We're building a folding four-rotor crop-spraying drone for a farm-machinery brand that sells through village dealers. It's contract work, 8,000 a year. The users are smallholders and small spraying crews with plots too wet or too small for a tractor. It's a middle-priced product, so cost matters, but a dealer must be able to change a broken arm in his yard with hand tools.

It carries 8 litres, call it 8 kg, and must take off under 25 kg, because the pilot rules change above that. With a full load it should hover for 9 minutes on no more than 3.2 kW. The dealers' chargers are for 14-cell, 51.8 V packs, so use that voltage. It should spray the whole load in 5 minutes over a strip about 4 m wide. Spray pressure goes up to 5 bar, and it must take the ordinary flat-fan tips with a 15 mm flange that every farm shop sells. It has to fly accurate lines, follow the height of the crop, notice obstacles, and let the pilot see ahead and behind.

One person folds it without tools, and folded it has to fit in 1 m by 1 m of a pickup bed, under a cover 0.7 m high. Between flights it should be refilled and have fresh power within a minute, with gloves on and no tools. Neither the liquid nor the battery may come loose at 3 g upward. It works outdoors from 0 to 45 °C, in showers, dust and its own spray drift, and gets rinsed afterwards, so think about farm chemicals everywhere. Plastics that enclose battery cells must be V-0. Processes and suppliers are up to you.

**Design reasoning**

**What 25 kg leaves me**

With 8 kg of liquid, the dry machine may weigh 17 kg. My budget is 16.8 kg, so take-off is 24.8 kg and each rotor lifts 24.8 × 9.81 / 4 = 61 N in hover. For gusts and pull-ups I size the arms for 135 N per rotor, 2.2 times hover. Only 0.2 kg is spare, and that decides the arm tubes below.

**Rotors for nine minutes, without reserve**

A 9.5 Ah pack at 51.8 V holds 492 Wh, which at 3.2 kW lasts 9.2 minutes. Hover power falls as the propeller grows. I choose 838 mm. A 700 mm propeller would fold smaller, but its ideal power is 838/700 = 1.2 times as high: 3.8 kW and 7.7 minutes. The front and rear shafts are 1,000 mm apart, so neighbouring tips clear by 162 mm.

Each rotor is driven directly, without a reducer:
- **Hover:** 2.8 N m at 2,250 rpm is 660 W at the shaft. Four take 2.64 kW. Pumps, valves, lamps and sensors take about 0.1 kW more, so motors and controllers together must do better than 85%.
- **Peak:** 6 N m at 3,200 rpm is 2.0 kW, within the motor's 2.5 kW.
- **Speed:** 84 rpm per volt gives 4,350 rpm unloaded, which leaves voltage for the peak.

The shaft runs in two sealed 6001 bearings. Their housing has a lip at the top that takes the lift. The blades are moulded in PA6-GF30 and turn on pivots 45 mm from the shaft, so both can lie along the arm when stowed.

**Arms that are longer than the body**

The front and rear hinges are only about 400 mm apart along the body, but the arms measure 455 and 475 mm from hinge to rotor. Four arms folded flat at one height would collide. So I lean the hinge pins: 20° off upright at the front, 17° at the rear. The rear arms then fold forward and down, and the front arms back and up, each on one plain 8 mm shoulder screw. The folded rotor centres come to about 225 mm and 495 mm above the ground.

The lean has a price. Lift presses the rear arms onto their stops, but it tries to fold the front ones, with 135 N × 0.455 m × sin 20° = 21 N m at peak. The latch works a little over 50 mm from the pin, so it carries about 0.4 kN. It is a sprung hasp that hooks past centre behind a screw head, so load keeps it shut.

The arm tubes are carbon fibre, 32 × 1.5 mm. At the knuckle's mouth a rear tube sees 135 N × 413 mm = 56 N m, or 53 MPa on 1,047 mm³. Aluminium 6061-T6, which yields at about 240 MPa, would carry that too, but four such tubes weigh 0.26 kg more, which breaks the 25 kg limit. The tubes are bonded and cross-bolted into die-cast ends.

**A frame with a hole for the load**

The liquid belongs near the middle of the rotors, so that balance hardly changes as it is used. The tank's centre is 20 mm ahead of it. A tank filled in place would save two latches, but refilling means pouring and measuring over the machine. A tank that lifts out can be exchanged for a full one.

The frame must therefore be open in the middle. A single casting would be some 580 mm long with a large hole, and one cracked corner would scrap all of it. I use two die-cast A380 trays joined by two 25 × 40 mm aluminium box rails, with stamped gussets across the corners. The tank rests on the rails, is guided between them, and plugs into a coupling below. At 8,000 a year, die casting suits the trays, forks, knuckles and motor seats. It asks for draft and even walls, with machining kept to bores, threads and hinge faces.

**Holding the tank at 3 g**

A full tank of about 8.65 kg pulls upward with 255 N, or 128 N on each of two quarter-turn latches under the rails. The tongue bends about the rail's edge on a lever of up to 24 mm: 3.1 N m on 84 mm³ is 37 MPa, which PA6-GF30 bears: wet, it breaks at about 100 MPa. The tank is blow-moulded HDPE with its handle blown in. The filler gasket, the strainer's flange and the coupling's seal are fluororubber.

**Spraying under the rotors**

A separate spray boom would widen the strip, but it adds mass and has to fold too. I hang one nozzle under each motor, where the downwash carries the drops into the crop. Size 01 tips give about 0.45 l/min each at 4 bar, so four empty 8 litres in 4.4 minutes. One diaphragm pump feeds the front pair and one the rear pair. Each is rated at 1.5 l/min and needs to give 0.9.

**Legs, sensors and covers**

Two bent 18 mm aluminium hoops form the skids. Four braces tie them to a moulded cross, which also carries the scanning radar, the tank coupling and the level sensor. The radar's underside is 50 mm above the ground, so high stubble can reach it. I have to ask the buyer what stubble it will land on; longer legs or a guard may have to follow. Two satellite antennas stand on the nose, with an upward radar between them. Cameras with lamps look forward and back. The covers are ASA, which bears sunlight.

**Wires and hoses**

Power and a twisted signal pair run inside each arm tube, with slack at the hinge. The 8 mm spray hose runs outside in clips, where a leak can be seen and stays away from the wires. A heavy supply pair crosses inside the right rail, signals inside the left. In hover each arm draws about 15 A.

**Assembly and repair**

Castings and rails come first, then hung units, skids, power boards, arms, control modules and covers, and last the propellers, then tank and battery with their turning latches. To change an arm, a dealer first lifts out the battery, because its head sits over the tail cover's floor. He takes off the tail cover, or the chin cover and then the nose cover, unplugs the arm's wires and hose, and removes one hinge screw. Because the tube is bonded, he replaces the whole arm. Its power and signal plugs at the body go on only after the wires are threaded through the fork, so he must fit those too.

**Check against the brief**

- **8 litres:** met by estimate; standing level, the tank holds about 8.6 litres up to the filler's lower lip. The first moulded tank must be filled to confirm it.
- **Under 25 kg:** 24.8 kg on the budget. With only 0.2 kg of margin, this stays to be tested by weighing the first build.
- **Hover 9 minutes at 3.2 kW:** missed once charge is kept for landing. It is 9.2 minutes on paper, with no reserve; to be tested. A working flight gets lighter as it sprays. An empty pack drops the machine, so the controller must begin the landing at 20% charge. The 98 Wh kept are 1.8 minutes of loaded hover, and the other 394 Wh last 7.4 minutes. Nine minutes above that reserve take 600 Wh, or 0.7 kg more cells, which breaks the 25 kg limit: will the buyer take 7.4?
- **51.8 V pack:** met, 14 cells × 3.7 V.
- **Empty in 5 minutes:** met by calculation, 4.4 minutes.
- **4 m strip:** to be tested, since downwash shapes it.
- **5 bar and standard tips:** the interface is met, with a 15.8 mm seat in the cap for the 15 mm flange; pressure to be tested.
- **Lines, crop height, obstacles, view:** sensors are fitted; performance to be tested.
- **Folding without tools, 1 × 1 × 0.7 m:** met, at about 0.7 × 0.8 × 0.6 m.
- **Ready within a minute:** tank and battery lift out without tools; the time is to be tested with gloves on. The battery's handle leaves only 18 mm for the fingers, and must stand higher if gloves don't fit.
- **3 g, tank:** the latches hold by calculation; the tank's own 2 mm ledges are to be tested. It can rise 1 mm before the latches bear.
- **3 g, battery:** to be tested. The battery, about 3.8 kg, pulls upward with 112 N. With only the sprung hook on the right rail, nothing but the deep cradle would keep the left end from tipping out. So a quarter-turn latch on the left rail holds that end. Its finger takes 56 N on a lever of up to 15 mm: 0.8 N m on 53 mm³ is 15 MPa. A wave washer keeps it open by itself, which leaves a hand for the handle. The sprung hook takes the other 56 N, which also bends it away from the lid. Whether its grip of about 2.5 mm lasts must be worked out before release.
- **0 to 45 °C, rain, chemicals:** to be tested. The motors are open to cooling air, so their windings rely on varnish, and rain would reach the rear power board through an open gap around the battery plug. A short there could bring the machine down, so the tail cover has a floor above the board, with a rubber seal glued on that grips the plug. That board needs lacquer as well, and so do the speed controllers, whose pods have open drains; the model doesn't call for it yet. Solvents in farm sprays can crack stressed PC-ABS and ASA, so the screwed housings must be soaked in them first.
- **V-0 battery housing:** met. The button and light pipes in the lid help to enclose the cells, and ordinary nylon and polycarbonate would not do there. So the button is V-0 PBT and the pipes are V-0 polycarbonate, beside the V-0 case, lid and handle.
- **Arm change with hand tools:** missed in part. The mechanical work needs only hand tools, but two connectors must be fitted to the wires on the spot. New arms must come with both fitted, slim enough to pass the fork's bore; a 32 A plug of that size has to be found.
- **Middle price:** not costed; parts and labour must be priced at 8,000 a year before release.

Two more weak spots remain. At peak an arm draws about 47 A through a feed rated at 32 A, and all four together would far exceed the 100 A battery plug, so the controller must end a peak after one second, then hold each arm to 30 A and the whole machine to 85 A for ten. Over those eleven seconds the effective current is 32 A in an arm and 99 A in the plug, and 85 A still lifts 1.2 times the weight. How warm the plugs get is to be tested. The rotors stand upright, so only their torque turns the machine about its vertical axis. Its yaw response must be flown.

The model below still lacks the lacquer and the new arms' fitted connectors, and I won't release it without them: the brief demands work in showers and the yard repair.

design.py (build123d, millimetres) builds the pieces and their assembly, and ends with product, the parts list, where each made piece names the folder of its shop programs. Its other words: bodies: what moves as one, the first standing still; joins: how the copies of a body hold; joints: a tree, each at 0 in the pose drawn; stops: copies that meet at the end of a range; springs: their two ends; order: each copy with the way it comes from, and how far; show: about six seconds of the product at work; limbs: a latch, tab or flap that bends as part of its piece; carries: the load of its use; yearly: how many are made in a year; spec: the ratings, loads, sizes and flows of such a product; drives: what moves each axis; tools: tool points with their payload; balances: it walks, flies, swims or balances; harnesses: wires and cables with their ends, holds and runs, cut to length. Part 1 of 4:

FILE: design.py
"""Folding four-rotor crop sprayer with an 8 litre tank. The nose points to +x."""
import functools
import math

from build123d import *


# ---- Arms
ARM_Z = 356
FRONT_ROTOR, REAR_ROTOR = (500, 535), (500, 557)
FRONT_HEADING, REAR_HEADING = 48, 52  # of the arms, from the long axis
FRONT_ARM, REAR_ARM = 455, 475  # hinge face to rotor
FRONT_FOLD, REAR_FOLD = 126, 119.2
FRONT_CANT, REAR_CANT = 20, 17  # the front arms fold back and up, the rear arms forward and down
TUBE_D, TUBE_WALL, GLUE_GAP = 32, 1.5, 0.2
PIN_D, PIN_OFFSET, LUG_R, BUSH_D = 8, 24, 9, 10
FORK_LENGTH, FORK_FLOOR, FORK_GAP, FORK_WIDTH = 26, 5, 38.2, 50
FORK_SCREWS = [(x, y) for x in (-12.5, 12.5) for y in (-13, 13)]
SPIGOT_D, CABLE_BORE = 25, 20.5
KNUCKLE_LENGTH, KNUCKLE_FLOOR, KNUCKLE_BOLT, KNUCKLE_WIDTH = 62, 13, 42, 36
SOCKET_FLATS = 39  # over the seats of the cross bolts
LATCH_FACE, LATCH_PIVOT, HINGE_DRAFT = 23, 14, 1
CATCH_X, CATCH_PAD, CATCH_PLAY, HOOK_LEAN, LATCH_PIN_HOLE = 26, 3.5, 0.15, 3, 3.97
LEVER_PIVOT, LEVER_WIDTH, LEVER_SWING = 4.5, 18, 11
SPRING_X, SPRING_SEAT, SPRING_D, SPRING_WIRE, SPRING_FITTED, SPRING_FREE = -28, 1, 8, 0.8, 13, 16
MAGNET_X, LOCK_SENSOR_X = -18.5, -15
HOLDER_REACH, HOLDER_RISE, HOLDER_FOOT, RIVET_NUT_D = 100, 88, 4, 6
HOLDER_SPOTS, HOLDER_SCREWS, JAW_SWING = [(-67.3, 353), (57, 366.7)], (-13, 13), 10

# ---- Motor pod: x runs outward along the arm, z up from the arm's axis
POD_PLAN = [(68, 14), (34, 58), (-36, 58), (-66, 26)]
POD_TOP, POD_BOTTOM, POD_WALL, POD_CORNER = 21, -34, 2, 24
POD_SCREWS = [(x, y) for x in (-27, 25) for y in (-46, 46)]
NECK_END, NECK_FLOOR, NECK_BOLT, STRAP_X, STRAP_SPAN = -112, -67, -92, -121, 25.5
LAMP_X, LAMP_Z, ANTENNA_X, FLANGE_SPAN = -134, -42, 32, 14
STALK_D, STALK_LENGTH, VALVE_HEIGHT, VALVE_BARB = 17, 102, 56, 16
SHELL_LEAD_X, VALVE_LEAD_X, STALK_FLANGE, VALVE_STUD, STALK_TAP = -26, -18, 4, 20, 22
POD_DRAIN_X, POD_DRAIN_D = 46, 5
HOSE_D, HOSE_OFFSET, HOSE_CLIPS = 8, 25, [(-250, 25), (-345, 60)]  # each clip's place, and its angle below the level
ESC_SIZE, ESC_X, ESC_Z = (80, 68), 6, 12
ESC_SCREWS = [(x, y) for x in (-35, 12) for y in (-29, 29)]
HEAT_PAD, HEAT_PAD_X, LEAD_RADIUS = (16, 50), 36, 41

# ---- Motor 10010 and propeller, on the same z
STATOR_D, STATOR_BORE, STATOR_Z, STACK, TEETH, MAGNETS = 100, 64, 31.5, 10, 36, 42
BELL_D, RING_BORE, RING_Z, BELL_Z, BELL_TOP = 108, 105, 31, 45, 55
SHAFT_D, BEARING_D, BEARING_WIDTH, BEARING_TOP, PILOT_D = 12, 28, 8, 43, 16  # bearings 6001
BEARING_BORE, BEARING_SEAT = BEARING_D - 0.02, SHAFT_D + 0.01  # N7 and m5
MOTOR_CIRCLE, PROP_CIRCLE = 47, 34
PROP_D, BLADE_PIVOT, BLADE_FOLD, REAR_SPLAY = 838, 45, 95, 12
CAMBER, PEAK_THRUST = 0.06, 135  # a rotor lifts about 61 N at 2250 rpm and 135 N at 3200; the arms are sized for this peak
PLATE, ROOT, ROOT_D, WASHER, SLEEVE_D = 3, 6, 26, 1, 8
ROOT_LENGTH = 20  # from the pivot to the neck
SLEEVE_SHORT = 0.3  # so that the lock nut sets the blade's friction
BLADE_GAP = ROOT + 2 * WASHER
BLADE_Z = BELL_TOP + PLATE + BLADE_GAP / 2
PROP_TOP = BELL_TOP + 2 * PLATE + BLADE_GAP
# Radius, leading edge, chord, thickness, pitch angle, height of the leading edge and, in the neck, fullness
BLADE_ROWS = [(72, 15, 31.5, 6, 0, 0, 1), (80, 16.5, 38, 6, 4, 0.6, 1), (92, 18, 48, 5.8, 12, 2.4, 0.8), (108, 20, 62, 5.4, 18, 4.4, 0.3), (126, 22, 73, 4.9, 19, 5.2),
              (150, 22, 73, 4.4, 16.5, 5), (190, 21, 67, 4.2, 13, 4.6), (240, 19, 59, 3.9, 10, 4.2), (300, 16, 49, 3.4, 7.5, 4),
              (360, 13, 39, 2.8, 6, 4), (400, 10, 32, 2.3, 5.2, 4), (PROP_D / 2, 6, 26, 2, 5, 4)]

# ---- Frame
FRAME_BOTTOM, RIM, FRAME_WALL, FORK_PAD, DRAFT = 328, 380, 2, 6.3, 1.5
BOSS_TOP = FRAME_BOTTOM + 9
RAIL_WIDTH, RAIL_HEIGHT, RAIL_WALL, RAIL_Y, RAIL_ENDS = 25, 40, 2, 142.5, (-142, 120)
RAIL_Z, RAIL_FACE = RIM - RAIL_HEIGHT / 2, RAIL_Y + RAIL_WIDTH / 2
RAIL_BOLTS, RAIL_BOLT_Y, RAIL_SLEEVE_D = (-133, -109, 89, 111), RAIL_Y + 6, 7
HORN_IN, HORN_OUT, FRONT_HORN, REAR_HORN, FRONT_WALL, REAR_WALL = 123, 162, 78, -98, 119, -188
NOSE_EAR, NOSE_BOSS, CHIN_SCREW, TAIL_EAR, TAIL_BOSS = (129, 182), (308, 48), (222, 68), (-149, 175), (-264, 60)
GUSSET, GUSSET_POST = 2.5, 8.4
BUTTRESS_WALL, BUTTRESS_LENGTH, BUTTRESS_CORES = 6, {1: 26, -1: 16}, {1: (141.5, 175.5), -1: (-161, 166)}
GUSSET_POSTS = {1: [(130, 160, 135), (144, 173, 135), (128, 115, 180), (128, 98, 180)],  # each with the way to its wall
                -1: [(-149, 154, 90), (-162.5, 164.3, 45), (-195.5, 111, 0), (-195.5, 94, 0)]}
GUSSET_PLANS = {1: [(134.5, 91.5), (141, 130), (141, 152, 20), (153, 173), (144, 182), (121, 160), (82, 160), (82, 142), (112, 142, 8), (121.8, 132, 8), (121.8, 91.5)],
                -1: [(-102, 142), (-102, 160), (-146, 160), (-166.5, 175, 8), (-210, 139), (-202, 87.5), (-189.3, 87.5), (-189.3, 132.3, 10), (-142, 132.3, 8), (-130, 142, 8)]}
FRONT_GROMMET, REAR_GROMMET, GROMMET_HOLE = (202, 0), (-240, 68), 20
SPRUES = {1: FRONT_GROMMET, -1: (-208, 0)}  # drilled out; the rear hole drains the battery socket
FRONT_BOARD_X, REAR_BOARD_X, POWER_BOARD = 162, -223, (58, 104)
BOARD_SCREWS = [(x, y) for x in (-24, 24) for y in (-44, 44)]
MODULE_BOARD, MODULE_LID, MODULE_DECK, GASKET, GASKET_FITTED, LID_EAR = (68, 100), (64, 58), 7, 3, 2, 4.2
MODULE_SCREWS = [(x, y) for x in (-28, 28) for y in (-33, 33)]
MODULE_VENT, MODULE_VENT_D, MODULE_CEILING, MEMBRANE = (0, 3.5), 3, 13.4, (10, 0.3)
SPRAY_MODULE_X, STANDOFF, BOARD = 249, 40, 1.6

# ---- Covers: height, slope of the skin, and the left half of the outline from nose to tail
COVER_WALL = 2
NOSE_LEVELS = [(RIM, 0, [(334, 28), (320, 62), (270, 128), (204, 154), (156, 197), (119, 163)]),
               (398, 22, [(330, 26), (316, 58), (266, 122), (203, 149), (157, 184), (121, 158)]),
               (417, 50, [(314, 23), (300, 51), (254, 106), (201, 131), (160, 156), (127, 138)]),
               (430, 72, [(284, 18), (271, 41), (238, 76), (198, 94), (164, 108), (137, 96)]),
               (435, 90, [(254, 13), (243, 30), (220, 48), (195, 58), (170, 64), (149, 56)])]
CHIN_LEVELS = [(RIM, 0, [(334, 28), (320, 62), (270, 128), (170, 167)]),
               (346, -12, [(328.5, 27), (314.5, 60), (267.5, 123.5), (171, 157.5)]),
               (308, -32, [(316, 26), (304, 56), (263, 112), (173, 136)]),
               (288, -55, [(304, 25), (294, 51), (259, 94), (175, 108)]),
               (280, -90, [(292, 23), (283, 47), (255, 76), (177, 84)])]
TAIL_LEVELS = [(RIM, 0, [(-141, 163), (-168, 180), (-216, 142.5), (-268, 104), (-277, 45)]),
               (394, 22, [(-144, 157), (-170, 171), (-215, 138), (-264, 101), (-273, 44)]),
               (406, 58, [(-153, 142), (-174, 149), (-210, 124), (-250, 91), (-258, 41)]),
               (411, 90, [(-164, 114), (-182, 118), (-206, 102), (-230, 76), (-236, 36)])]
CHIN_BACK, SHUT_OFF = 205, 3
GUSSET_NOTCHES = {1: (118, 146, 35), -1: (-142, 146.4, 30)}
TOWER, TOWER_D, TOWER_TOP = (175, 138), 56, 449
UP_RADAR_X, UP_RADAR_Z, UP_RADAR_SPAN = 168, 442, 40
CAMERA_FRONT, CAMERA_REAR, CAMERA_DROP, CAMERA_SPAN = 280, -234, 15, 18

# ---- Landing gear
GEAR_X, LEG_D, LEG_WALL, LEG_BEND = 13, 18, 1.5, 55
LEG_TOP, LEG_KINK, SOCKET_MOUTH, LEG_BOLT_Z, LEG_FLATS = (170, 141), 278, 298, 311, 24
SKID_CORNER, SKID_Y, PAD_D, PAD_LENGTH, PAD_X, SKID_SLEEVE_D = 334, 210, 35, 60, 204, 22
SKID_Z, RUBBER_BORE = PAD_D / 2, LEG_D - 0.4
BRACE_D, BRACE_WALL, BRACE_Z, BRACE_START, BRACE_SHORT = 16, 1, 160, 22, 18
CLAMP_GAP, CLAMP_WALL, HUB_POST = 0.6, 3, 12
HUB_POSTS = [(-29, 0), (29, 0), (0, -29)]
RADAR_D, RADAR_HEIGHT = 72, 98

# ---- Tank and spray circuit
TANK_X, TANK_WALL, TANK_FLOOR, TANK_DRAFT = 20, 2, 212, 1
TANK_PLAY, TANK_GUIDE_Z, TANK_GUIDE_FOOT, TANK_GUIDE_LEAD, TANK_LIFT = 2, 364, 347, 45, 260
TANK_LATCH_Y, TANK_LATCH_REACH, TANK_LATCH_WIDTH, TANK_LATCH_THICK, TANK_LATCH_SWING = 147.5, 41.5, 24, 4.3, 90  # one under each rail
TANK_LATCH_HUB, TANK_LATCH_RIB, TANK_LATCH_PEG, TANK_LATCH_SHOULDER = 7, (3, 21, 6), (5, 8), (5, 6)  # the shoulder is that of a shoulder screw 5 x 6, M4
TANK_LEDGE_Y, TANK_LEDGE_Z, TANK_GROOVE = 103, RIM - RAIL_HEIGHT - TANK_LATCH_THICK - 1, [(0, 0), (22, 0), (22, 12), (0, 8)]  # behind the rails
FILLER_D, FILLER_MOUTH, FILLER_TILT, CAP_D = 104, (92, 486), 35, 126
OUTLET_D, OUTLET_BORE, OUTLET_Z, SEAL, SEAL_FREE, CAP_GASKET = 40, 25, 199, 2, 2.5, (107.8, 92)
NECK_PITCH, NECK_RIDGE, NECK_PLAY, NECK_FLANK, CAP_GROOVE, CAP_RELIEF, FILLER_SKIRT, OUTLET_SKIRT = 4, 1.5, 0.3, 15, 1.6, (0.3, 6), 16, 14
PUMP_X, PUMP_Y, PUMP_Z, SUCTION_Y, SUCTION_Z = 250, 36, 305, 8, 292
PUMP_FEET = [(-58, 26), (-24, -26)]
METER_X, METER_SPAN, FRONT_TEE, REAR_TEE = 134, 56, (150, -92), (-226, 115.5)

# ---- Battery
BATTERY_X, BATTERY_SIZE, BATTERY_HEAD, BATTERY_WALL = -133, (98, 234), 254, 2.5
BAY_BOTTOM, BATTERY_BOTTOM, BATTERY_SEAM, BATTERY_TOP = 262, 264.5, 390, 410
BATTERY_SCREWS = [(x, y) for x in (-36, 36) for y in (-121, 121)]
BAY_SCREWS = [(-121, 132), (-197, 78)]
PLUG_X, PLUG_Z, HANDLE_SPAN, BUTTON = -73, 364, 72, (30, -92)
PLUG_SIZE, PLUG_FLANGE, PLUG_SCREWS, PLUG_TIE = (22, 52), 3.5, [(0, -9.3), (0, 9.3)], (-56, 0)
PLUG_SEAL, PLUG_LIP = 2, 2  # the seal's thickness, and how far it overhangs the tail cover's floor
HANDLE_HEIGHT, HANDLE_ARCH = 16, [(-66, 0), (-52, 9), (52, 9), (66, 0)]  # with the lid's recess, 18 mm for the fingers
BATTERY_LATCH, BATTERY_LATCH_FOOT, BATTERY_LATCH_SWING = (-121, 136.5), 4, 9  # on the right rail
TURN_LATCH_REACH, TURN_LATCH_WIDTH, TURN_LATCH_TOP, TURN_LATCH_SHOULDER, TURN_LATCH_SWING = 20, 5, 38.3, 40, 90  # opposite, on the left rail

# ---- Electrics: loaded hover, and the pins of the signal plugs
CELLS, VOLTS, ARM_AMPS, LINK_AMPS, PHASE_AMPS = 14, 51.8, 15, 32, 20
CAN_PINS = ["CANH", "CANL"]
LOCKS = ["LOCK_FRONT_RIGHT", "LOCK_FRONT_LEFT", "LOCK_REAR_LEFT", "LOCK_REAR_RIGHT"]
TRUNK_PINS = ["+12V", "GND", *CAN_PINS, "+3V3", *LOCKS, "VIDEO_FRONT", "VIDEO_REAR", "CAMERA_SET"]
LINK_PINS = ["+12V_CAM", "GND", *CAN_PINS, "+3V3", *LOCKS[2:], "VIDEO_REAR", "CAMERA_SET"]
CAMERA_PINS = {end: ["+12V_CAM", "GND", f"VIDEO_{end.upper()}", "CAMERA_SET"] for end in ("front", "rear")}
SPRAY_PINS, UP_RADAR_PINS, METER_PINS = ["VBAT_SPRAY", "GND", *CAN_PINS], ["+12V", "GND", *CAN_PINS], ["+12V", "GND", "FLOW_1", "FLOW_2"]
RADAR_PINS = ["+12V_RADAR", "GND", *CAN_PINS]
BELLY_PINS = [*RADAR_PINS, "+3V3", "LEVEL", "GND"]
ARM_PLUGS, RADIO_SPOT, BALANCE_HEADER, PHASE_PADS = (11.5, 8), (-13.5, 39.5), (36, 20), [(17.5, y) for y in (-12.8, 4.2, 21.2)]
SOCKET_X, BLADE_SLOT, CONTACT_SPAN, DATA_SPAN, POST_HOLE = BATTERY_X + PLUG_X - REAR_BOARD_X, (12, 2.4), 17, 3, 7

# Name, fore (1) or aft, left (1) or right, anticlockwise (1) or not, angle of the blades
ARMS = [("front right", 1, -1, 1, 19), ("front left", 1, 1, -1, 26), ("rear left", -1, 1, 1, 14), ("rear right", -1, -1, -1, 33)]
SIDES = (-1, 1)
CUT = Mode.SUBTRACT
FLIP = Rot(180, 0, 0)


def sin(degrees):
    return math.sin(math.radians(degrees))


def cos(degrees):
    return math.cos(math.radians(degrees))


def tan(degrees):
    return math.tan(math.radians(degrees))


def lock_pins(arm):
    return ["+3V3", "LOCK_" + arm.upper().replace(" ", "_"), "GND"]


def pump_pins(side):
    return ["VBAT_SPRAY", "GND", f"SPEED_{side.upper()}", f"TACHO_{side.upper()}"]


class Arm:
    """The frames of one arm: its pod, its hinge (z along the arm, x toward the pin), its latch and its rotor."""

    def __init__(self, name, fore, left, spin, phase):
        self.name, self.fore, self.left, self.spin, self.phase = name, fore, left, spin, phase
        (x, y), heading, self.length, self.fold, cant = (
            (FRONT_ROTOR, FRONT_HEADING, FRONT_ARM, FRONT_FOLD, FRONT_CANT) if fore > 0 else (REAR_ROTOR, REAR_HEADING, REAR_ARM, REAR_FOLD, REAR_CANT))
        self.along = Vector(fore * cos(heading), left * sin(heading), 0)
        self.hose_side = -fore * left
        centre = Vector(fore * x, left * y, ARM_Z)
        to_pin = Vector(-fore * sin(heading), left * cos(heading), 0) * cos(cant) + Vector(0, 0, fore * sin(cant))
        self.pod = Plane(centre, x_dir=self.along, z_dir=(0, 0, 1)).location
        self.hinge = Plane(centre - self.along * self.length, x_dir=to_pin, z_dir=self.along).location
        self.root = self.hinge * Pos(0, 0, -FORK_LENGTH)
        self.latch = self.hinge * LATCH_PLANE.location
        self.rotor = Pos(centre) * Rot(0, 0, phase)
        self.pivots = [self.rotor * Rot(0, 0, turn) * Pos(BLADE_PIVOT, 0, BLADE_Z) for turn in (0, 180)]
        self.clips = [self.pod * Pos(x, 0, 0) * Rot(-self.hose_side * (90 + droop), 0, 0) for x, droop in HOSE_CLIPS]


LATCH_PLANE = Plane(Pos(-LATCH_FACE, 0, 0) * Rot(0, HINGE_DRAFT, 0) * Plane((0, 0, LATCH_PIVOT), x_dir=(0, 0, -1), z_dir=(-1, 0, 0)).location)
ALONG_Y = Plane((0, 0, 0), x_dir=(0, 0, 1), z_dir=(0, 1, 0))  # its points are (z, x)
FILLER = Plane((0, *FILLER_MOUTH), x_dir=(1, 0, 0), z_dir=(0, sin(FILLER_TILT), cos(FILLER_TILT)))
arms = [Arm(*row) for row in ARMS]

HOOP_PATH = [(LEG_TOP[0], LEG_TOP[1], FRAME_BOTTOM), (LEG_TOP[0], LEG_TOP[1], LEG_KINK), (SKID_CORNER, SKID_Y, SKID_Z)]
HOOP_PATH += [(-x, y, z) for x, y, z in reversed(HOOP_PATH)]
LEG_WAY = (Vector(HOOP_PATH[1]) - Vector(HOOP_PATH[2])).normalized()
BRACE_END = Vector(HOOP_PATH[2]) + LEG_WAY * ((BRACE_Z - SKID_Z) / LEG_WAY.Z)
BRACE_ANGLE = math.degrees(math.atan2(BRACE_END.Y, BRACE_END.X))
BRACE_ANGLES = [BRACE_ANGLE, 180 - BRACE_ANGLE, 180 + BRACE_ANGLE, -BRACE_ANGLE]
BRACE_SPAN = math.hypot(BRACE_END.X, BRACE_END.Y)
BRACE_LENGTH = round(BRACE_SPAN - BRACE_START - BRACE_SHORT)
CLAMP_ANGLE = LEG_WAY.get_angle(Vector(-BRACE_END.X, -BRACE_END.Y, 0))
CLAMP_SCREWS = [(37, 13.5), (26, -13.5), (-14.5 * sin(CLAMP_ANGLE), 14.5 * cos(CLAMP_ANGLE))]
HUB_SCREWS = [(56 * cos(a) - s * 13.5 * sin(a), 56 * sin(a) + s * 13.5 * cos(a)) for a in BRACE_ANGLES for s in SIDES]
CLAMP_GATE, HUB_GATE = (47.5, 9.5), (HUB_SCREWS[1][0], HUB_SCREWS[1][1] + 5.2)


# ---- Features: each adds to, or cuts from, the part that is being built

def rectangle(length, width, x=0, y=0):
    return [(x + a * length / 2, y + b * width / 2) for a, b in ((1, -1), (1, 1), (-1, 1), (-1, -1))]


def mirrored(half):
    """An outline, or a set of spots, from its left half."""
    return [*half, *[(p[0], -p[1], *p[2:]) for p in reversed(half)]]


def circle_of(diameter, count, start=0):
    return [(diameter / 2 * cos(start + k * 360 / count), diameter / 2 * sin(start + k * 360 / count)) for k in range(count)]


def outline(corners, radius, z=0, inset=0):
    """A closed anticlockwise wire with round corners; a corner's third number is a radius of its own."""
    spots, runs = [Vector(c[0], c[1], z) for c in corners], []
    for k, spot in enumerate(spots):
        come, go = (spot - spots[k - 1]).normalized(), (spots[(k + 1) % len(spots)] - spot).normalized()
        turn = math.atan2(come.cross(go).Z, come.dot(go))
        inward = Vector(0, 0, 1).cross(come + go).normalized()
        spot += inward * (inset / math.cos(turn / 2))
        r = corners[k][2] if len(corners[k]) > 2 else radius
        r = r and max(r - inset * math.copysign(1, turn), 0.4)
        lead, bulge = r * math.tan(abs(turn) / 2), math.copysign(r / math.cos(turn / 2) - r, turn)
        runs.append([spot - come * lead, spot + inward * bulge, spot + go * lead] if r else [spot])
    edges = []
    for k, run in enumerate(runs):
        edges += [Edge.make_line(runs[k - 1][-1], run[0]), *([Edge.make_three_point_arc(*run)] if len(run) > 1 else [])]
    return Wire(edges)


def prism(corners, radius, z0, z1, draft=0, inset=0, edge=0, plane=Plane.XY, mode=Mode.ADD):
    """An outline drawn at z0 and extruded to z1, narrowing by the draft, with its far edge rounded."""
    solid = Solid.make_loft([outline(corners, radius, z0, inset), outline(corners, radius, z1, inset + abs(z1 - z0) * tan(draft))], ruled=True)
    if edge:
        solid = solid.fillet(edge, solid.edges().filter_by_position(Axis.Z, z1 - 0.001, z1 + 0.001))
    return add(plane * solid, mode=mode)


def terraces(corners, radius, levels, blend=0, mode=Mode.ADD):
    """An outline taken through levels of (z, inset), with the creases between them blended."""
    solid = Solid.make_loft([outline(corners, radius, z, inset) for z, inset in levels], ruled=True)
    if blend:
        solid = solid.fillet(blend, [e for z, _ in levels[1:] for e in solid.edges().filter_by_position(Axis.Z, z - 0.001, z + 0.001)])
    return add(solid, mode=mode)


def pegs(spots, diameter, z0, z1, draft=0, plane=Plane.XY, mode=Mode.ADD):
    """Round bosses that have their diameter at z0 and narrow toward z1."""
    height, solids = abs(z1 - z0), []
    for x, y in spots:
        foot = Plane((x, y, z0), x_dir=(cos(37), sin(37), 0), z_dir=(0, 0, z1 - z0))
        solids.append(plane * (Solid.make_cone(diameter / 2, diameter / 2 - height * tan(draft), height, foot) if draft else Solid.make_cylinder(diameter / 2, height, foot)))
    return add(solids, mode=mode)


def holes(spots, diameter, z0, z1, draft=0, plane=Plane.XY):
    return pegs(spots, diameter, z0, z1, draft, plane, CUT)


def turned(*profile, plane=Plane.XY, mode=Mode.ADD):
    """A profile of (radius, z) revolved about the plane's normal."""
    section = plane * Face(Wire.make_polygon([(r * cos(37), r * sin(37), z) for r, z in profile]))
    return revolve(section, Axis(plane.origin, plane.z_dir), mode=mode)


def sculpted(levels, radius, wall=0, mode=Mode.ADD):
    """A cover's smooth skin through its levels; with a wall, the room under that skin."""
    return add(Solid.make_loft([outline(mirrored(half), radius, z - wall * sin(slope), wall * max(cos(slope), 0.3)) for z, slope, half in levels]), mode=mode)


MIDDLE = [(0, 0)]
PILOT, CLEAR = 2.8, 3.9  # holes for the 3.5 mm thread-forming screws


# ---- Covers

def nose_body(wall=0):
    """Shoulders and cheeks, the ridge between them, the radar's plinth and two antenna towers."""
    with BuildPart() as body:
        sculpted(NOSE_LEVELS, 14, wall)
        with BuildPart(mode=Mode.PRIVATE) as ridge:
            prism(mirrored([(336, 24), (180, 46)]), 8, RIM, 460, 4, wall)
            split(bisect_by=Plane((200, 0, 447 - wall), z_dir=(sin(9), 0, cos(9))), keep=Keep.BOTTOM)
            fillet(ridge.faces().sort_by(Axis.Z)[-1].edges(), 3 - wall)
        add(ridge.part)
        prism(rectangle(120, 130, UP_RADAR_X - 27 + wall), 0, UP_RADAR_Z - wall, 470, -20, mode=CUT)
        prism(rectangle(84, 112, UP_RADAR_X), 16, RIM, UP_RADAR_Z - wall, 5, wall, 4 - wall)
        for x, y in mirrored([TOWER]):
            r = TOWER_D / 2 - wall
            turned((0, RIM), (r + 1, RIM), (r - 1, TOWER_TOP - 3 - wall / 2), (r - 4 + wall / 2, TOWER_TOP - wall), (0, TOWER_TOP - wall), plane=Plane((x, y, 0)))
    return body.part


def cover_ears(spot, toward, z0, z1):
    """A screw ear on each side, reaching from its hole toward the wall."""
    for side in SIDES:
        prism(rectangle(18, 12, 3), 5, z0, z1, 3, plane=Plane((spot[0], side * spot[1], 0), x_dir=(cos(toward), side * sin(toward), 0), z_dir=(0, 0, 1)))


def gusset_notches(fore, mode=CUT):
    """In a cover's rim, where the gussets pass out to the rails."""
    x, y, width = GUSSET_NOTCHES[fore]
    for side in SIDES:
        prism(rectangle(12, width, x, side * y), 0, RIM - 1, RIM + GUSSET + 0.3, 5, mode=mode)


def make_nose_cover():
    skin, radar_screws = nose_body(), mirrored([(UP_RADAR_X, UP_RADAR_SPAN)])
    with BuildPart() as room:
        add(nose_body(COVER_WALL))
        pegs(mirrored([NOSE_BOSS]), 7, RIM, 440, -0.75, mode=CUT)
        pegs(radar_screws, 7, UP_RADAR_Z - 9, UP_RADAR_Z, -1, mode=CUT)
    with BuildPart() as cover:
        add(skin)
        cover_ears(NOSE_EAR, -47, RIM, RIM + 2.5)
        add(room.part, mode=CUT)
        gusset_notches(1)
        holes(mirrored([NOSE_EAR]), 5, RIM, RIM + 2.5)
        holes(mirrored([NOSE_BOSS]), PILOT, RIM, RIM + 27.5, 0.5)
        holes(radar_screws, PILOT, UP_RADAR_Z, UP_RADAR_Z - 7.5, 0.5)
        holes([(UP_RADAR_X, 0)], 10, UP_RADAR_Z - 3, UP_RADAR_Z)
        holes(mirrored([TOWER]), 12.4, TOWER_TOP - 3, TOWER_TOP)
    return cover.part


CAMERA_WINDOW = rectangle(64, 24, 0, FRAME_BOTTOM - CAMERA_DROP)


def make_chin_cover():
    wells = mirrored([CHIN_SCREW])
    with BuildPart() as room:
        sculpted(CHIN_LEVELS, 14, COVER_WALL)
        pegs(wells, 13, FRAME_BOTTOM, 270, -1, mode=CUT)
    with BuildPart() as cover:
        sculpted(CHIN_LEVELS, 14)
        add(room.part, mode=CUT)
        split(bisect_by=Plane((CHIN_BACK, 0, RIM), z_dir=(cos(SHUT_OFF), 0, sin(SHUT_OFF))))
        holes(wells, 9, FRAME_BOTTOM - 2.5, 270, -1)
        holes(wells, 4.5, FRAME_BOTTOM - 2.5, FRAME_BOTTOM)
        prism(CAMERA_WINDOW, 9, 294, 340, -3, plane=Plane.YZ, mode=CUT)
    return cover.part


def tail_body(wall=0):
    opening = mirrored([(-100, BATTERY_HEAD / 2 + 2), (REAR_WALL + 2, BATTERY_HEAD / 2 + 2), (REAR_WALL + 2, 35), (-225, 35)])
    with BuildPart() as body:
        sculpted(TAIL_LEVELS, 12, wall)
        prism(opening, 7, RIM - 1, 420, -2, -wall, mode=CUT)  # the battery's head drops through here
    return body.part


def make_tail_cover():
    with BuildPart() as room:
        add(tail_body(COVER_WALL))
        pegs(mirrored([TAIL_BOSS]), 7, RIM, 420, -1, mode=CUT)
    with BuildPart() as cover:
        add(tail_body())
        cover_ears(TAIL_EAR, -130, RIM, RIM + 2.5)
        add(room.part, mode=CUT)
        prism(mirrored([(REAR_WALL + 1, 36, 0), (-226, 36, 8)]), 0, RIM, RIM + COVER_WALL)  # a floor keeps rain off the power board
        prism(rectangle(PLUG_SIZE[0] + 2 * PLUG_LIP, PLUG_SIZE[1] + 2 * PLUG_LIP, BATTERY_X + PLUG_X), 5, RIM, RIM + COVER_WALL, -1, mode=CUT)
        gusset_notches(-1)
        holes(mirrored([TAIL_EAR]), 5, RIM, RIM + 2.5)
        holes(mirrored([TAIL_BOSS]), PILOT, RIM, RIM + 13, 0.5)
    return cover.part


def make_plug_seal():
    """Lies on the tail cover's floor; the battery's plug pushes through its lip."""
    with BuildPart() as seal:
        prism(rectangle(PLUG_SIZE[0] + 10, PLUG_SIZE[1] + 10), 6, 0, PLUG_SEAL)
        prism(rectangle(*PLUG_SIZE), 4, 0, PLUG_SEAL, inset=0.2, mode=CUT)
    return seal.part


# ---- Tank

def facets(faces, radius, wall, groove=None):
    """A convex body from (point, outward normal) of its front half's faces, with round edges; drafted from x = 0. A groove, given in (y, z), runs along both sides."""
    with BuildPart() as body:
        with Locations((100, 0, 350)):
            Box(300, 500, 500)
        for point, normal in faces:
            way = Vector(normal).normalized()
            way = Vector(max(way.X, tan(TANK_DRAFT)), way.Y, way.Z).normalized()
            split(bisect_by=Plane(Vector(point) - way * wall, z_dir=way), keep=Keep.BOTTOM)
        fillet([e for e in body.edges() if e.center().X > -49], radius - wall)
        if groove:
            left = Plane.YZ * Solid.make_loft([outline(groove, 3, x, -wall - x * tan(TANK_DRAFT)) for x in (-55, 90)], ruled=True)
            add([left, left.mirror(Plane.XZ)], mode=CUT)
            fillet([e for e in body.edges(Select.NEW) if e.center().X > -49], 4 - wall)
        split(bisect_by=Plane.YZ)
        mirror(about=Plane.YZ)
    return body.part


def coil(root, crest, tip, start, halves, plane, mode):
    """So many half turns of a right-handed trapezoid thread, from the height start."""
    foot = tip / 2 + (crest - root) * tan(NECK_FLANK)
    section = Face(Wire.make_polygon([(root, 0, -foot), (crest, 0, -tip / 2), (crest, 0, tip / 2), (root, 0, foot)]))
    half = Solid.sweep(section, Edge.make_helix(NECK_PITCH, NECK_PITCH / 2, crest), is_frenet=True)
    for k in range(halves):
        add(plane * Pos(0, 0, start + k * NECK_PITCH / 2) * Rot(0, 0, 180 * k) * half, mode=mode)


def neck_thread(diameter, halves, plane):
    """In the frame of its cap, whose z runs from the floor to the rim; the gasket presses the flanks together."""
    coil(diameter / 2 - 0.3, diameter / 2 + NECK_RIDGE, 1.4, 2 * NECK_PITCH + 0.1, halves, plane, Mode.ADD)


def cap_thread(diameter, plane):
    # Undercut and chased on the lathe in place of an unscrewing core
    bore, root = diameter / 2 + NECK_PLAY, diameter / 2 + NECK_PLAY + NECK_RIDGE
    holes(MIDDLE, 2 * bore, CAP_RELIEF[0], FILLER_SKIRT, plane=plane)
    holes(MIDDLE, 2 * root + 0.1, *CAP_RELIEF, plane=plane)
    coil(bore - 0.3, root, CAP_GROOVE, NECK_PITCH, 7, plane, CUT)


@functools.cache
def tank_body(wall=0, past=0):
    """The tank's skin, or with a wall its room; the filler neck runs on by past."""
    shoulder = [((0, 0, RIM), (0, 0, -1)), ((96, 0, 0), (1, 0, 0)), ((0, -141, 420), (0, -0.2, 1)), (FILLER.origin - FILLER.z_dir * 22, FILLER.z_dir)]
    sump = [((0, 0, RIM + 35), (0, 0, 1)), ((81, 0, RIM), (1, 0, -0.02)), ((0, 0, TANK_FLOOR), (0, 0, -1))]
    guide_x, guide_y, lead = FRONT_HORN - TANK_X, RAIL_FACE - RAIL_WIDTH - TANK_PLAY, -tan(TANK_GUIDE_LEAD)
    guide = [((0, 0, RIM + 15), (0, 0, 1)), ((0, 0, TANK_GUIDE_FOOT), (0, 0, -1)), *[((guide_x, 0, TANK_GUIDE_Z), (1, 0, slope)) for slope in (0, lead)]]
    for side in SIDES:
        guide += [((0, side * guide_y, TANK_GUIDE_Z), (0, side, slope)) for slope in (0, lead)]
        shoulder += [((0, side * 141, 0), (0, side, 0)), ((70, side * 141, 0), (1, side * 0.6, 0))]
        sump += [((0, side * 116, RIM), (0, side, -0.03)), ((64, side * 116, RIM), (1, side, -0.05))]
    grip = [(17, -12), (17, 12), (0, 12.6, 60), (-17, 12), (-17, -12), (0, -12.6, 60)]
    groove = [(TANK_LEDGE_Y + y, TANK_LEDGE_Z + z) for y, z in TANK_GROOVE]
    with BuildPart() as body:
        add(facets(sump, 12, wall, groove))  # a latch reaches over the level ledge of each groove
        add(facets(guide, 6, wall))  # finds the rails and the horns before the spigot meets the coupling
        fillet(body.edges(Select.NEW), 3 + wall)
        add(facets(shoulder, 8, wall))
        fillet(body.edges(Select.NEW), 2.5 + wall)
        pegs(MIDDLE, FILLER_D - 2 * wall, -96, past, plane=FILLER)
        fillet(body.edges(Select.NEW), 3 + wall)
        pegs(MIDDLE, OUTLET_D - 2 * wall, TANK_FLOOR + 10, OUTLET_Z + wall)
        fillet(body.edges(Select.NEW), 1 + wall)
        with BuildLine():
            path = FilletPolyline((0, -120, 404), (0, -78, 476), (0, 2, 496), (0, 44, 452), radius=26)
        sweep(Plane(path @ 0, x_dir=(1, 0, 0), z_dir=path % 0) * Face(outline(grip, 8, 0, wall)), path)
        fillet(body.edges(Select.NEW), 4 + wall)
        if not wall:
            neck_thread(FILLER_D, 3, Plane(FILLER.location * Pos(0, 0, SEAL) * FLIP))
            neck_thread(OUTLET_D, 2, Plane.XY.offset(OUTLET_Z - SEAL))
    return body.part


def make_tank():
    with BuildPart() as tank:
        add(tank_body())
        add(tank_body(TANK_WALL, 1), mode=CUT)
        holes(MIDDLE, OUTLET_BORE, OUTLET_Z, OUTLET_Z + TANK_WALL)
    return tank.part


def make_tank_latch():
    """A quarter-turn latch; z = 0 lies on the rail's underside. Shut, its tongue points to -y, over the tank's ledge; open, it lies along the rail.
    The peg meets the rail's outer face at both ends of the swing."""
    hub, half, tip, (peg_d, peg_height) = TANK_LATCH_HUB, TANK_LATCH_WIDTH / 2, -TANK_LATCH_REACH, TANK_LATCH_PEG
    peg = RAIL_FACE - TANK_LATCH_Y + peg_d / 2
    ear, (rib_width, rib_length, rib_height) = peg + peg_d / 2 + 1.5, TANK_LATCH_RIB
    plan = [(half, tip, 8), (ear, ear), (peg - 4, ear), (-2, hub), (-half, hub, 7), (-half, tip, 8)]
    with BuildPart() as latch:
        prism(plan, 3, 0, -TANK_LATCH_THICK, 1)
        prism(rectangle(rib_width, rib_length, 0, -hub - rib_length / 2), 1.2, -TANK_LATCH_THICK, -TANK_LATCH_THICK - rib_height, 1)  # stiffens the tongue; the fingers turn it by this
        fillet(latch.edges(Select.LAST).group_by(Axis.Z)[-1], 1.5)
        pegs([(peg, peg)], peg_d, 0, peg_height, 0.5)
        fillet(latch.edges(Select.LAST).group_by(Axis.Z)[0], 1)
        holes(MIDDLE, TANK_LATCH_SHOULDER[0] + 0.25, 0, -TANK_LATCH_THICK, -0.5)
    return latch.part


def make_filler_cap(moulded=False):
    """z = 0 lies on the gasket. A threaded skirt stands inside the ribbed grip."""
    r, neck, rim = CAP_D / 2, FILLER_D / 2, -FILLER_SKIRT
    with BuildPart() as cap:
        turned((6.2, 0), (neck - 0.1, 0), (neck + 0.1, rim), (neck + 3.6, rim), (neck + 3.9, 0), (r - 5.5, 0), (r - 4, -2.5), (r - 3.5, rim), (r - 1, rim), (r - 1.5, -1.5),
               (r - 5, 2.5), (9, 2.5), (8.8, 8), (6.1, 8))
        for turn in range(0, 360, 45):
            prism(rectangle(4, 7, r - 1), 1.4, rim, -2, 2, plane=Plane.XY.rotated((0, 0, turn)))
        for x in (-32, 32):
            prism(rectangle(40, 2.6, x), 1, 2.5, 11, 1.5)
        if not moulded:
            cap_thread(FILLER_D, Plane(FLIP))
    return cap.part


def make_cap_gasket():
    return ring(*CAP_GASKET, SEAL_FREE)


def make_outlet_cap(moulded=False):
    """z = 0 lies under the strainer's flange; the spigot plugs into the coupling."""
    r = OUTLET_D / 2
    with BuildPart() as cap:
        turned((4.3, 0), (r - 0.1, 0), (r + 0.1, OUTLET_SKIRT), (r + 3.9, OUTLET_SKIRT), (r + 3.7, -1.5), (r + 2.7, -2.5), (6, -2.5), (5.85, -14), (5.2, -15), (4.1, -15))
        pegs(circle_of(OUTLET_D + 7.6, 8), 3, OUTLET_SKIRT, 0, 1.5)
        if not moulded:
            cap_thread(OUTLET_D, Plane.XY)
    return cap.part


# ---- Propeller

def aerofoil(radius, lead, chord, thickness, pitch, height, fullness=0):
    """A cambered section with a blunt trailing edge, its nose toward +y. Fullness blends it into a round-nosed bar, which carries the lift's moment to the root."""
    def spot(u, side):
        foil = thickness * 1.3 * math.sqrt(u) * (1 - u) * (1 - 0.3 / thickness) + 0.45 * u
        bar = thickness / 2 * (1 - (1 - math.sqrt(u)) ** 8) * (1 - 0.2 * u ** 4)
        half = foil + (bar - foil) * fullness
        camber = 4 * u * (1 - u) * CAMBER * chord * min(pitch / 8, 1)
        return Vector(radius - BLADE_PIVOT, lead - u * chord, height - u * chord * tan(pitch) + camber + side * half)
    steps = [k / 7 for k in range(-7, 8)]
    skin = Edge.make_spline([spot(s * s, math.copysign(1, s)) for s in steps], parameters=[s + 1 for s in steps])
    return Wire([skin, Edge.make_line(skin @ 1, skin @ 0)])


@functools.cache
def make_blade_ccw():
    """The root's full section runs on into the first aerofoil without a step."""
    r, sections = ROOT_D / 2, [aerofoil(*row) for row in BLADE_ROWS]
    tail, skin = sections[0].edges().sort_by(SortBy.LENGTH)
    root_end = Wire.make_polygon([(ROOT_LENGTH, y * r, z * ROOT / 2) for y, z in ((-1, -1), (1, -1), (1, 1), (-1, 1))])
    neck_end = Wire([skin.trim(0, 0.44), skin.trim(0.44, 0.56), skin.trim(0.56, 1), tail])  # underside, nose, back and trailing edge
    with BuildPart() as blade:
        add(Solid.make_loft(sections))
        add(Solid.make_loft([root_end, neck_end], ruled=True))
        prism([(ROOT_LENGTH, -r, 0), (ROOT_LENGTH, r, 0), (-r, r), (-r, -r)], r - 0.5, -ROOT / 2, ROOT / 2)
        holes(MIDDLE, SLEEVE_D + 0.2, -ROOT, ROOT)
    return blade.part


def make_blade_cw():
    with BuildPart() as blade:
        add(make_blade_ccw())
        mirror(about=Plane.XZ, mode=Mode.REPLACE)
    return blade.part


PROP_SCREWS = circle_of(PROP_CIRCLE, 4, 45)
PLATE_PLAN = mirrored([(BLADE_PIVOT + 13, 10, 10), (0, 32, 50), (-BLADE_PIVOT - 13, 10, 10)])
PLATE_HOLES = [(MIDDLE, PILOT_D + 0.2), (PROP_SCREWS, 4.5), (circle_of(2 * BLADE_PIVOT, 2), 5.2)]


def make_blade_plate():
    with BuildPart() as plate:
        prism(PLATE_PLAN, 10, 0, PLATE)
        for spots, diameter in PLATE_HOLES:
            holes(spots, diameter, 0, PLATE)
    return plate.part


def make_blade_spacer():
    """Sets the plates apart; its corners stop the folding blades."""
    with BuildPart() as spacer:
        prism(rectangle(61, 42), 5, 0, BLADE_GAP, 1)
        prism(rectangle(55, 36), 3, BLADE_GAP, 2, 3, mode=CUT)
        pegs(PROP_SCREWS, 13, 0, BLADE_GAP, 3)
        holes(PROP_SCREWS, 5.2, BLADE_GAP, 0, 2.5)
        holes(MIDDLE, PILOT_D + 0.5, 2, 0, 3)
    return spacer.part


# ---- Motor

MOTOR_SCREWS = circle_of(MOTOR_CIRCLE, 4, 45)
BASE_GATE, BELL_GATE = 52.2, BELL_D / 2 + 0.2


def make_motor_base(cast=False):
    """The bearings go in from below, up to a lip that takes the lift."""
    seat, bore, top, z = STATOR_BORE / 2, BEARING_BORE / 2, STATOR_Z + STACK, POD_TOP
    with BuildPart() as base:
        turned((bore - 0.3, z), (52, z), (51.7, z + 8.5), (50, z + 8.5), (49.6, z + 2), (seat + 1.9, z + 2), (seat + 1.5, STATOR_Z), (seat + 0.7, STATOR_Z), (seat + 0.3, top),
               (seat - 1.8, top), (seat - 2.5, z + 2), (bore + 3, z + 2), (bore + 2.2, BEARING_TOP + 1.5), (12.5, BEARING_TOP + 1.5), (12.4, BEARING_TOP), (bore - 1, BEARING_TOP))
        pegs(MOTOR_SCREWS, 8.5, z + 1, z + 9, 3)
        prism(rectangle(2, 8, BASE_GATE - 1), 0, z, z + 2.8)  # gate pad
        holes(circle_of(2 * LEAD_RADIUS, 12), 12, z + 2, z, 3)  # cooling air, and the phase leads
        if not cast:
            holes(MIDDLE, BEARING_BORE, z, BEARING_TOP)
            turned((0, z), (bore + 0.5, z), (bore, z + 0.5), (0, z + 0.5), mode=CUT)
            turned((seat - 0.03, STATOR_Z), (seat + 2, STATOR_Z), (seat + 2, top), (seat - 0.53, top), (seat - 0.03, top - 0.5), mode=CUT)
            holes(MOTOR_SCREWS, 4, z, z + 9)
    return base.part


def make_motor_bell(cast=False):
    spigot, rim, z, bore = RING_BORE / 2, BELL_D / 2, BELL_Z, SHAFT_D / 2
    with BuildPart() as bell:
        turned((bore - 0.7, BEARING_TOP), (8.2, BEARING_TOP), (8.5, z + 0.6), (spigot - 2.4, z + 0.6), (spigot - 2.1, z - 3), (spigot + 0.3, z - 3), (spigot + 0.5, z), (rim, z),
               (rim - 0.1, z + 1.5), (rim - 2, z + 3), (10, z + 3), (9.6, BELL_TOP), (bore + 0.5, BELL_TOP), (bore - 0.3, BELL_TOP - 0.8))
        pegs(PROP_SCREWS, 9, z + 2, BELL_TOP, 3)
        for side in SIDES:  # the gate's pad, and its twin for balance
            prism(rectangle(2, 8.5, side * (BELL_GATE - 1)), 0, z, z + 1.6)
        for k in range(8):  # fan ribs
            prism(rectangle(24, 2.4, 32), 1, z + 2, BELL_TOP - 2, 3, plane=Plane.XY.rotated((0, 0, 22.5 + 45 * k)))
        for k in range(8):  # vents; the blade bolts end in two of them
            prism(mirrored([(48.5, 10), (27, 5)]), 3, z + 3, z, 3, plane=Plane.XY.rotated((0, 0, 45 * k)), mode=CUT)
        if not cast:
            turned((0, BEARING_TOP), (bore, BEARING_TOP), (bore, BELL_TOP), (0, BELL_TOP), mode=CUT)
            turned((spigot - 0.03, z), (spigot - 0.03, z - 2.5), (spigot - 0.53, z - 3), (rim, z - 3), (rim, z), mode=CUT)
            holes(PROP_SCREWS, 4, z, BELL_TOP)
    return bell.part


SHAFT_END, SHAFT_HEAD, SHAFT_PRESS, SHAFT_TAP = POD_TOP + 0.3, 2.5, 0.04, 13


def make_motor_shaft():
    r, tight = BEARING_SEAT / 2, (SHAFT_D + SHAFT_PRESS) / 2
    with BuildPart() as shaft:
        turned((0, SHAFT_END), (r - 0.5, SHAFT_END), (r, SHAFT_END + 0.5), (r, BEARING_TOP + 1), (tight, BEARING_TOP + 1), (tight, BELL_TOP), (PILOT_D / 2, BELL_TOP),
               (PILOT_D / 2, BELL_TOP + SHAFT_HEAD - 0.5), (PILOT_D / 2 - 0.5, BELL_TOP + SHAFT_HEAD), (0, BELL_TOP + SHAFT_HEAD))
        turned((0, 0), (2.5, 0), (2.5, SHAFT_TAP), (2.1, SHAFT_TAP), (2.1, SHAFT_TAP + 3), (0, SHAFT_TAP + 3 + 2.1 / tan(59)), plane=Plane.XY.offset(SHAFT_END), mode=CUT)
    return shaft.part


# ---- Motor pod

ESC_POSTS = [(ESC_X + x, y) for x, y in ESC_SCREWS]


def make_motor_seat(cast=False):
    plan, deck = mirrored(POD_PLAN), POD_TOP - 2.5
    with BuildPart() as room:
        terraces(plan, POD_CORNER, [(0, POD_WALL), (12, POD_WALL + 0.6), (deck, POD_WALL + 5)], 2)
        prism(plan, POD_CORNER, 0, -20, -2, POD_WALL)
        pegs(POD_SCREWS, 7.5, 0, POD_TOP, -2, mode=CUT)
        pegs(ESC_POSTS, 6.5, ESC_Z, POD_TOP, -3, mode=CUT)
        prism(rectangle(HEAT_PAD[0] + 2, HEAT_PAD[1] + 2, HEAT_PAD_X), 3, ESC_Z + 1, POD_TOP, -3, mode=CUT)
        for y in (-16, 16):  # ribs lead the neck's moment into the deck
            prism(rectangle(34, 2.4, -54, y), 1, 2, POD_TOP, -2, mode=CUT)
    with BuildPart() as seat:
        terraces(plan, POD_CORNER, [(0, 0), (13, 0.5), (POD_TOP, 6)], 4)
        pegs(MIDDLE, 38, -60, NECK_END, plane=Plane.YZ)
        for side in SIDES:
            pegs([(NECK_BOLT, 0)], 13, side * 14, side * SOCKET_FLATS / 2, 10)
        add(room.part, mode=CUT)
        holes(MIDDLE, TUBE_D - 0.3, NECK_END, NECK_FLOOR, 1, Plane.YZ)
        for k in range(-3, 4):  # fins over the transistors, in the motor's draught
            prism(rectangle(HEAT_PAD[0] - 2, 4.6, HEAT_PAD_X, 7 * k), 1.5, POD_TOP, ESC_Z + 3.5, 4, mode=CUT)
        holes(MIDDLE, 25, POD_TOP, deck, -3)
        holes([(0, LEAD_RADIUS)], 14, POD_TOP, deck - 1, -3)
        holes(MOTOR_SCREWS, 4.5, POD_TOP, deck, -3)
        if not cast:
            holes(MIDDLE, TUBE_D + GLUE_GAP, NECK_END, NECK_FLOOR, plane=Plane.YZ)
            holes(MIDDLE, 25, NECK_FLOOR, -58, plane=Plane.YZ)
            drilled(SEAT_HOLES)
    return seat.part


def pod_body(wall=0):
    with BuildPart() as body:
        prism(mirrored(POD_PLAN), POD_CORNER, 0, POD_BOTTOM + wall, 5, wall, 8 - wall)
        prism(mirrored([(-40, 24), (-184, 22.6)]), 4, 0, -27 + wall, 1.5, wall, 3 - wall)
        prism(rectangle(100, 36, -95), 8, 0, POD_BOTTOM + 1 + wall, 3, wall, 4 - wall)
        prism(rectangle(50, 31, LAMP_X), 8, 0, LAMP_Z + wall, 3, wall, 4 - wall)
    return body.part

FLANGE_SCREWS = [(-FLANGE_SPAN, 0), (FLANGE_SPAN, 0)]
STRAP_SCREWS = mirrored([(STRAP_X, STRAP_SPAN)])


def make_pod_shell():
    """Closes the controller's room; its tail, under the tube, carries the lamp."""
    with BuildPart() as shell:
        add(pod_body())
        add(pod_body(POD_WALL), mode=CUT)
        pegs(STRAP_SCREWS, 8, 0, -11, 1.5)
        holes(STRAP_SCREWS, PILOT, 0, -9.5, 0.5)
        holes(MIDDLE, TUBE_D + 0.4, -170, -200, plane=Plane.YZ)
        with BuildPart(mode=Mode.PRIVATE) as wells:
            pegs(POD_SCREWS, 11.5, 0, POD_BOTTOM, -1)
            add(pod_body(POD_WALL / 2), mode=Mode.INTERSECT)
        add(wells.part)
        holes(POD_SCREWS, 8.2, -2.5, POD_BOTTOM, -1)
        holes(POD_SCREWS, 4.5, -2.5, 0)
        prism(rectangle(40, 78), 10, POD_BOTTOM + 1, POD_BOTTOM + POD_WALL + 1, 10)  # a thicker floor bears knocks on the stalk
        for x, z in ((0, POD_BOTTOM), (LAMP_X, LAMP_Z)):
            floor = Plane((x, 0, z))
            pegs(FLANGE_SCREWS, 7.4, 1, 11.5, 1, floor)
            holes(FLANGE_SCREWS, PILOT, 0, 10, 0.5, floor)
        holes([(LAMP_X, 0)], 8, LAMP_Z, LAMP_Z + POD_WALL)
        holes([(ANTENNA_X, 0)], 6.4, POD_BOTTOM, POD_BOTTOM + POD_WALL)  # stays open on the rear arms
        holes([(POD_DRAIN_X, 0)], POD_DRAIN_D, POD_BOTTOM, POD_BOTTOM + POD_WALL)
        holes([(SHELL_LEAD_X, 0)], 8, POD_BOTTOM, POD_BOTTOM + POD_WALL)
    return shell.part


def make_nozzle_stalk(moulded=False):
    r = STALK_D / 2
    with BuildPart() as stalk:
        prism(mirrored([(FLANGE_SPAN + 5, 4, 4), (0, 13, 11), (-FLANGE_SPAN - 5, 4, 4)]), 4, 0, -STALK_FLANGE, 2)
        turned((0, -2), (r + 0.8, -2), (r - 0.8, -STALK_LENGTH), (0, -STALK_LENGTH))
        turned((0, 0), (r - 1.7, 0), (r - 3.1, STALK_TAP - STALK_LENGTH), (0, STALK_TAP - STALK_LENGTH), mode=CUT)
        holes(MIDDLE, 8.3, -STALK_LENGTH, STALK_TAP - STALK_LENGTH, 0.5)
        holes(FLANGE_SCREWS, CLEAR, 0, -STALK_FLANGE)
        if not moulded:
            holes(MIDDLE, 10, -STALK_LENGTH, STALK_TAP - STALK_LENGTH)
    return stalk.part


def make_nozzle_cap(moulded=False):
    """z = 0 bears under the 15 mm flange of a standard flat-fan tip."""
    with BuildPart() as cap:
        turned((6.3, 0), (7.9, 0), (8.05, 13), (11.9, 13), (11.5, -1), (10.5, -2.5), (6.3, -2.5))
        for side in SIDES:
            prism(rectangle(4, 10, 0, side * 15.5), 1.5, 13, 0, 2, edge=1)
        pegs([p for p in circle_of(23, 8) if abs(p[0]) > 1], 4, 13, 1, 2)
        if not moulded:
            drilled(NOZZLE_CAP_HOLES)
    return cap.part


# ---- Drilled holes: (mouth, way in, diameter or thread, depth of that diameter, kind)

THREAD_PITCH = {3: 0.5, 4: 0.7, 5: 0.8, 6: 1, 10: 1.5, 18: 1}
RUN_OUT = 2  # a blind hole is drilled so much deeper than it is tapped


def pattern(spots, z, way, diameter, depth, kind="plain", plane=Plane.XY):
    """Holes from height z of a plane, up (1) or down. Kinds: plain or tapped (both through), blind (tapped)."""
    return [(plane.from_local_coords((x, y, z)), plane.z_dir * way, diameter, depth, kind) for x, y in spots]


def drilled(rows):
    tools = []
    for mouth, way, diameter, depth, kind in rows:
        profile = [(0, -0.5), (diameter / 2, -0.5), (diameter / 2, depth), (0, depth)]
        if kind == "blind":
            core = (diameter - THREAD_PITCH[diameter]) / 2
            profile[3:] = [(core, depth), (core, depth + RUN_OUT), (0, depth + RUN_OUT + core / tan(59))]
        tools.append(turned(*profile, plane=Plane(mouth, z_dir=way), mode=Mode.PRIVATE))
    add(tools, mode=CUT)


NOZZLE_CAP_HOLES = pattern(MIDDLE, 13, -1, 18, 9.5, "blind")
SEAT_HOLES = [*pattern(POD_SCREWS, 0, 1, 4, 9, "blind"), *pattern(ESC_POSTS, ESC_Z, 1, 3, POD_TOP - ESC_Z, "tapped"),
              *pattern([(NECK_BOLT, 0)], SOCKET_FLATS / 2, -1, 4.2, SOCKET_FLATS)]


# ---- Arm hinge: z runs along the arm from the stop faces, the pin lies along y

PIN_SPOT = [(0, PIN_OFFSET)]
FORK_RELIEF, FORK_CUTTER = LUG_R + 1.5, 10
FORK_HOLES = pattern([(CATCH_X, 0)], CATCH_PAD, -1, 5, CATCH_PAD + 5.5, "tapped", LATCH_PLANE)
LEVER_HOLES = pattern([(LEVER_PIVOT, 0)], LEVER_WIDTH / 2, -1, 4.1, LEVER_WIDTH, plane=ALONG_Y)
LATCH_PIN_SPOT = [(p.Z, p.X) for p in [LATCH_PLANE.from_local_coords((0, 0, LEVER_PIVOT))]]
SPRING_SPOT = LATCH_PLANE.from_local_coords((SPRING_X, 0, -SPRING_SEAT - 0.05))


def make_fork(cast=False):
    back, floor, edge = -FORK_LENGTH, FORK_FLOOR - FORK_LENGTH, PIN_OFFSET + LUG_R
    plan = mirrored([(edge + 0.2, FORK_WIDTH / 2 + 0.5, 2), (-LATCH_FACE, FORK_WIDTH / 2 + 0.5)])
    with BuildPart() as keep:
        prism(rectangle(80, 80), 0, back, 0)
        pegs(PIN_SPOT, 2 * LUG_R, -30, 30, plane=ALONG_Y)
    with BuildPart() as fork:
        prism(plan, 12, back, LUG_R + 1, HINGE_DRAFT, back * tan(HINGE_DRAFT))
        add(keep.part, mode=Mode.INTERSECT)
        prism(mirrored([(-20, 8), (-LATCH_FACE - CATCH_PAD, 8)]), 1.5, back, 0, HINGE_DRAFT, back * tan(HINGE_DRAFT))  # carries the catch screw, and stops the hook
        prism(mirrored([(edge - 3, 17.8), (-18, 17.8)]), 4.5, floor, 12, -2, mode=CUT)
        prism(rectangle(30, 35.6, edge), 0, -14, 12, -2, -7 * tan(2), mode=CUT)  # the knuckle swings through here
        turned((0, back), (SPIGOT_D / 2 - 0.1, back), (SPIGOT_D / 2 - 0.2, back - 2), (SPIGOT_D / 2 - 0.7, back - 2.5), (0, back - 2.5))
        turned((0, floor), (CABLE_BORE / 2 + 1.5, floor), (CABLE_BORE / 2 + 0.3, floor - 1.5), (CABLE_BORE / 2, back - 2.5), (0, back - 2.5), mode=CUT)
        holes(FORK_SCREWS, 5.5, back, floor, -2)
        if not cast:
            prism(rectangle(40, FORK_GAP, PIN_OFFSET + 6), FORK_CUTTER / 2, -FORK_RELIEF, 12, mode=CUT)
            for side in SIDES:
                prism(rectangle(90, 10, 0, side * (FORK_WIDTH / 2 + 5)), 0, -FORK_RELIEF, 12, mode=CUT)
            holes(PIN_SPOT, PIN_D, -30, 30, plane=ALONG_Y)
            drilled(FORK_HOLES)
    return fork.part


LUG_SPOTFACE, BOLT_SPOTFACE = 20, 10


def knuckle_throat(mode):
    turned((0, 0), (15, 0), (14.6, KNUCKLE_FLOOR - 3), (14, KNUCKLE_FLOOR), (0, KNUCKLE_FLOOR), mode=mode)
    prism(rectangle(20, 20, 18), 0, 0, KNUCKLE_FLOOR - 4, 3, mode=mode)  # the wires cut the corner here when folded


def make_knuckle(cast=False):
    with BuildPart() as lugs:
        prism([(-LUG_R, 5, 0), (34, 5, 0), (34, 11, 0), (3, PIN_OFFSET + LUG_R - 0.2, 6), (-LUG_R, PIN_OFFSET + LUG_R + 0.5, 0)], 0, -20, 20, plane=ALONG_Y)
        split(bisect_by=Plane.XY)
        pegs(PIN_SPOT, 2 * LUG_R, -20, 20, plane=ALONG_Y)
        with BuildPart(mode=Mode.PRIVATE) as cheeks:
            for side in SIDES:
                terraces(rectangle(60, 7.4, 20, side * (KNUCKLE_WIDTH / 2 - 3.2)), 0, [(-10, 0.3), (0, 0), (36, 1)])
        add(cheeks.part, mode=Mode.INTERSECT)
    with BuildPart() as knuckle:
        pegs(MIDDLE, 39.4, 0, KNUCKLE_LENGTH, HINGE_DRAFT)
        prism(mirrored([(14, FORK_WIDTH / 2, 3), (-LATCH_FACE, FORK_WIDTH / 2)]), 12, 0, 4.5, HINGE_DRAFT)
        prism(mirrored([(-14, 7.5), (-LATCH_FACE, 7.5)]), 1.5, 0, 50, HINGE_DRAFT)  # the latch's pad and pivot lug
        prism(mirrored([(-20, 4.4), (-LATCH_FACE - 9, 4.4)]), 1.5, 0, LATCH_PIVOT + 5, HINGE_DRAFT)
        prism(rectangle(11, SOCKET_FLATS + 2.6), 2, 0, KNUCKLE_BOLT + 8, HINGE_DRAFT)
        add(lugs.part)
        holes(MIDDLE, TUBE_D - 0.3, KNUCKLE_LENGTH, KNUCKLE_FLOOR, HINGE_DRAFT)
        knuckle_throat(CUT)
        holes([(MAGNET_X, 0)], 4.25, 0, 2, 2)
        holes([(MAGNET_X, 0)], 3.5, 2, 11, 2)  # cores out the lug's root
        if not cast:
            holes(MIDDLE, TUBE_D + GLUE_GAP, KNUCKLE_FLOOR, KNUCKLE_LENGTH)
            for side in SIDES:
                holes(PIN_SPOT, LUG_SPOTFACE, side * KNUCKLE_WIDTH / 2, side * 30, plane=ALONG_Y)
                holes([(KNUCKLE_BOLT, 0)], BOLT_SPOTFACE, side * SOCKET_FLATS / 2, side * 30, plane=ALONG_Y)
            holes(PIN_SPOT, BUSH_D, -30, 30, plane=ALONG_Y)
            holes([(KNUCKLE_BOLT, 0)], 4.2, -30, 30, plane=ALONG_Y)
            holes(LATCH_PIN_SPOT, LATCH_PIN_HOLE, -6, 6, plane=ALONG_Y)
            holes([(0, SPRING_SPOT.Z)], SPRING_D + 0.5, SPRING_SPOT.X, -30, plane=Plane.YZ)
    return knuckle.part


LEVER_TAIL = SPRING_FITTED - SPRING_SEAT
LEVER_UNDERSIDE = [(-78, LEVER_TAIL), (-20, LEVER_TAIL), (-5, 1.2), (1, 0), (6, 0), (12, CATCH_PAD), (32.5, CATCH_PAD), (39, 7.5)]
LEVER_BACK = [(-78, LEVER_TAIL + 3), (-17, LEVER_TAIL + 6.2), (-4, 12), (8, 10.5), (39, 10)]
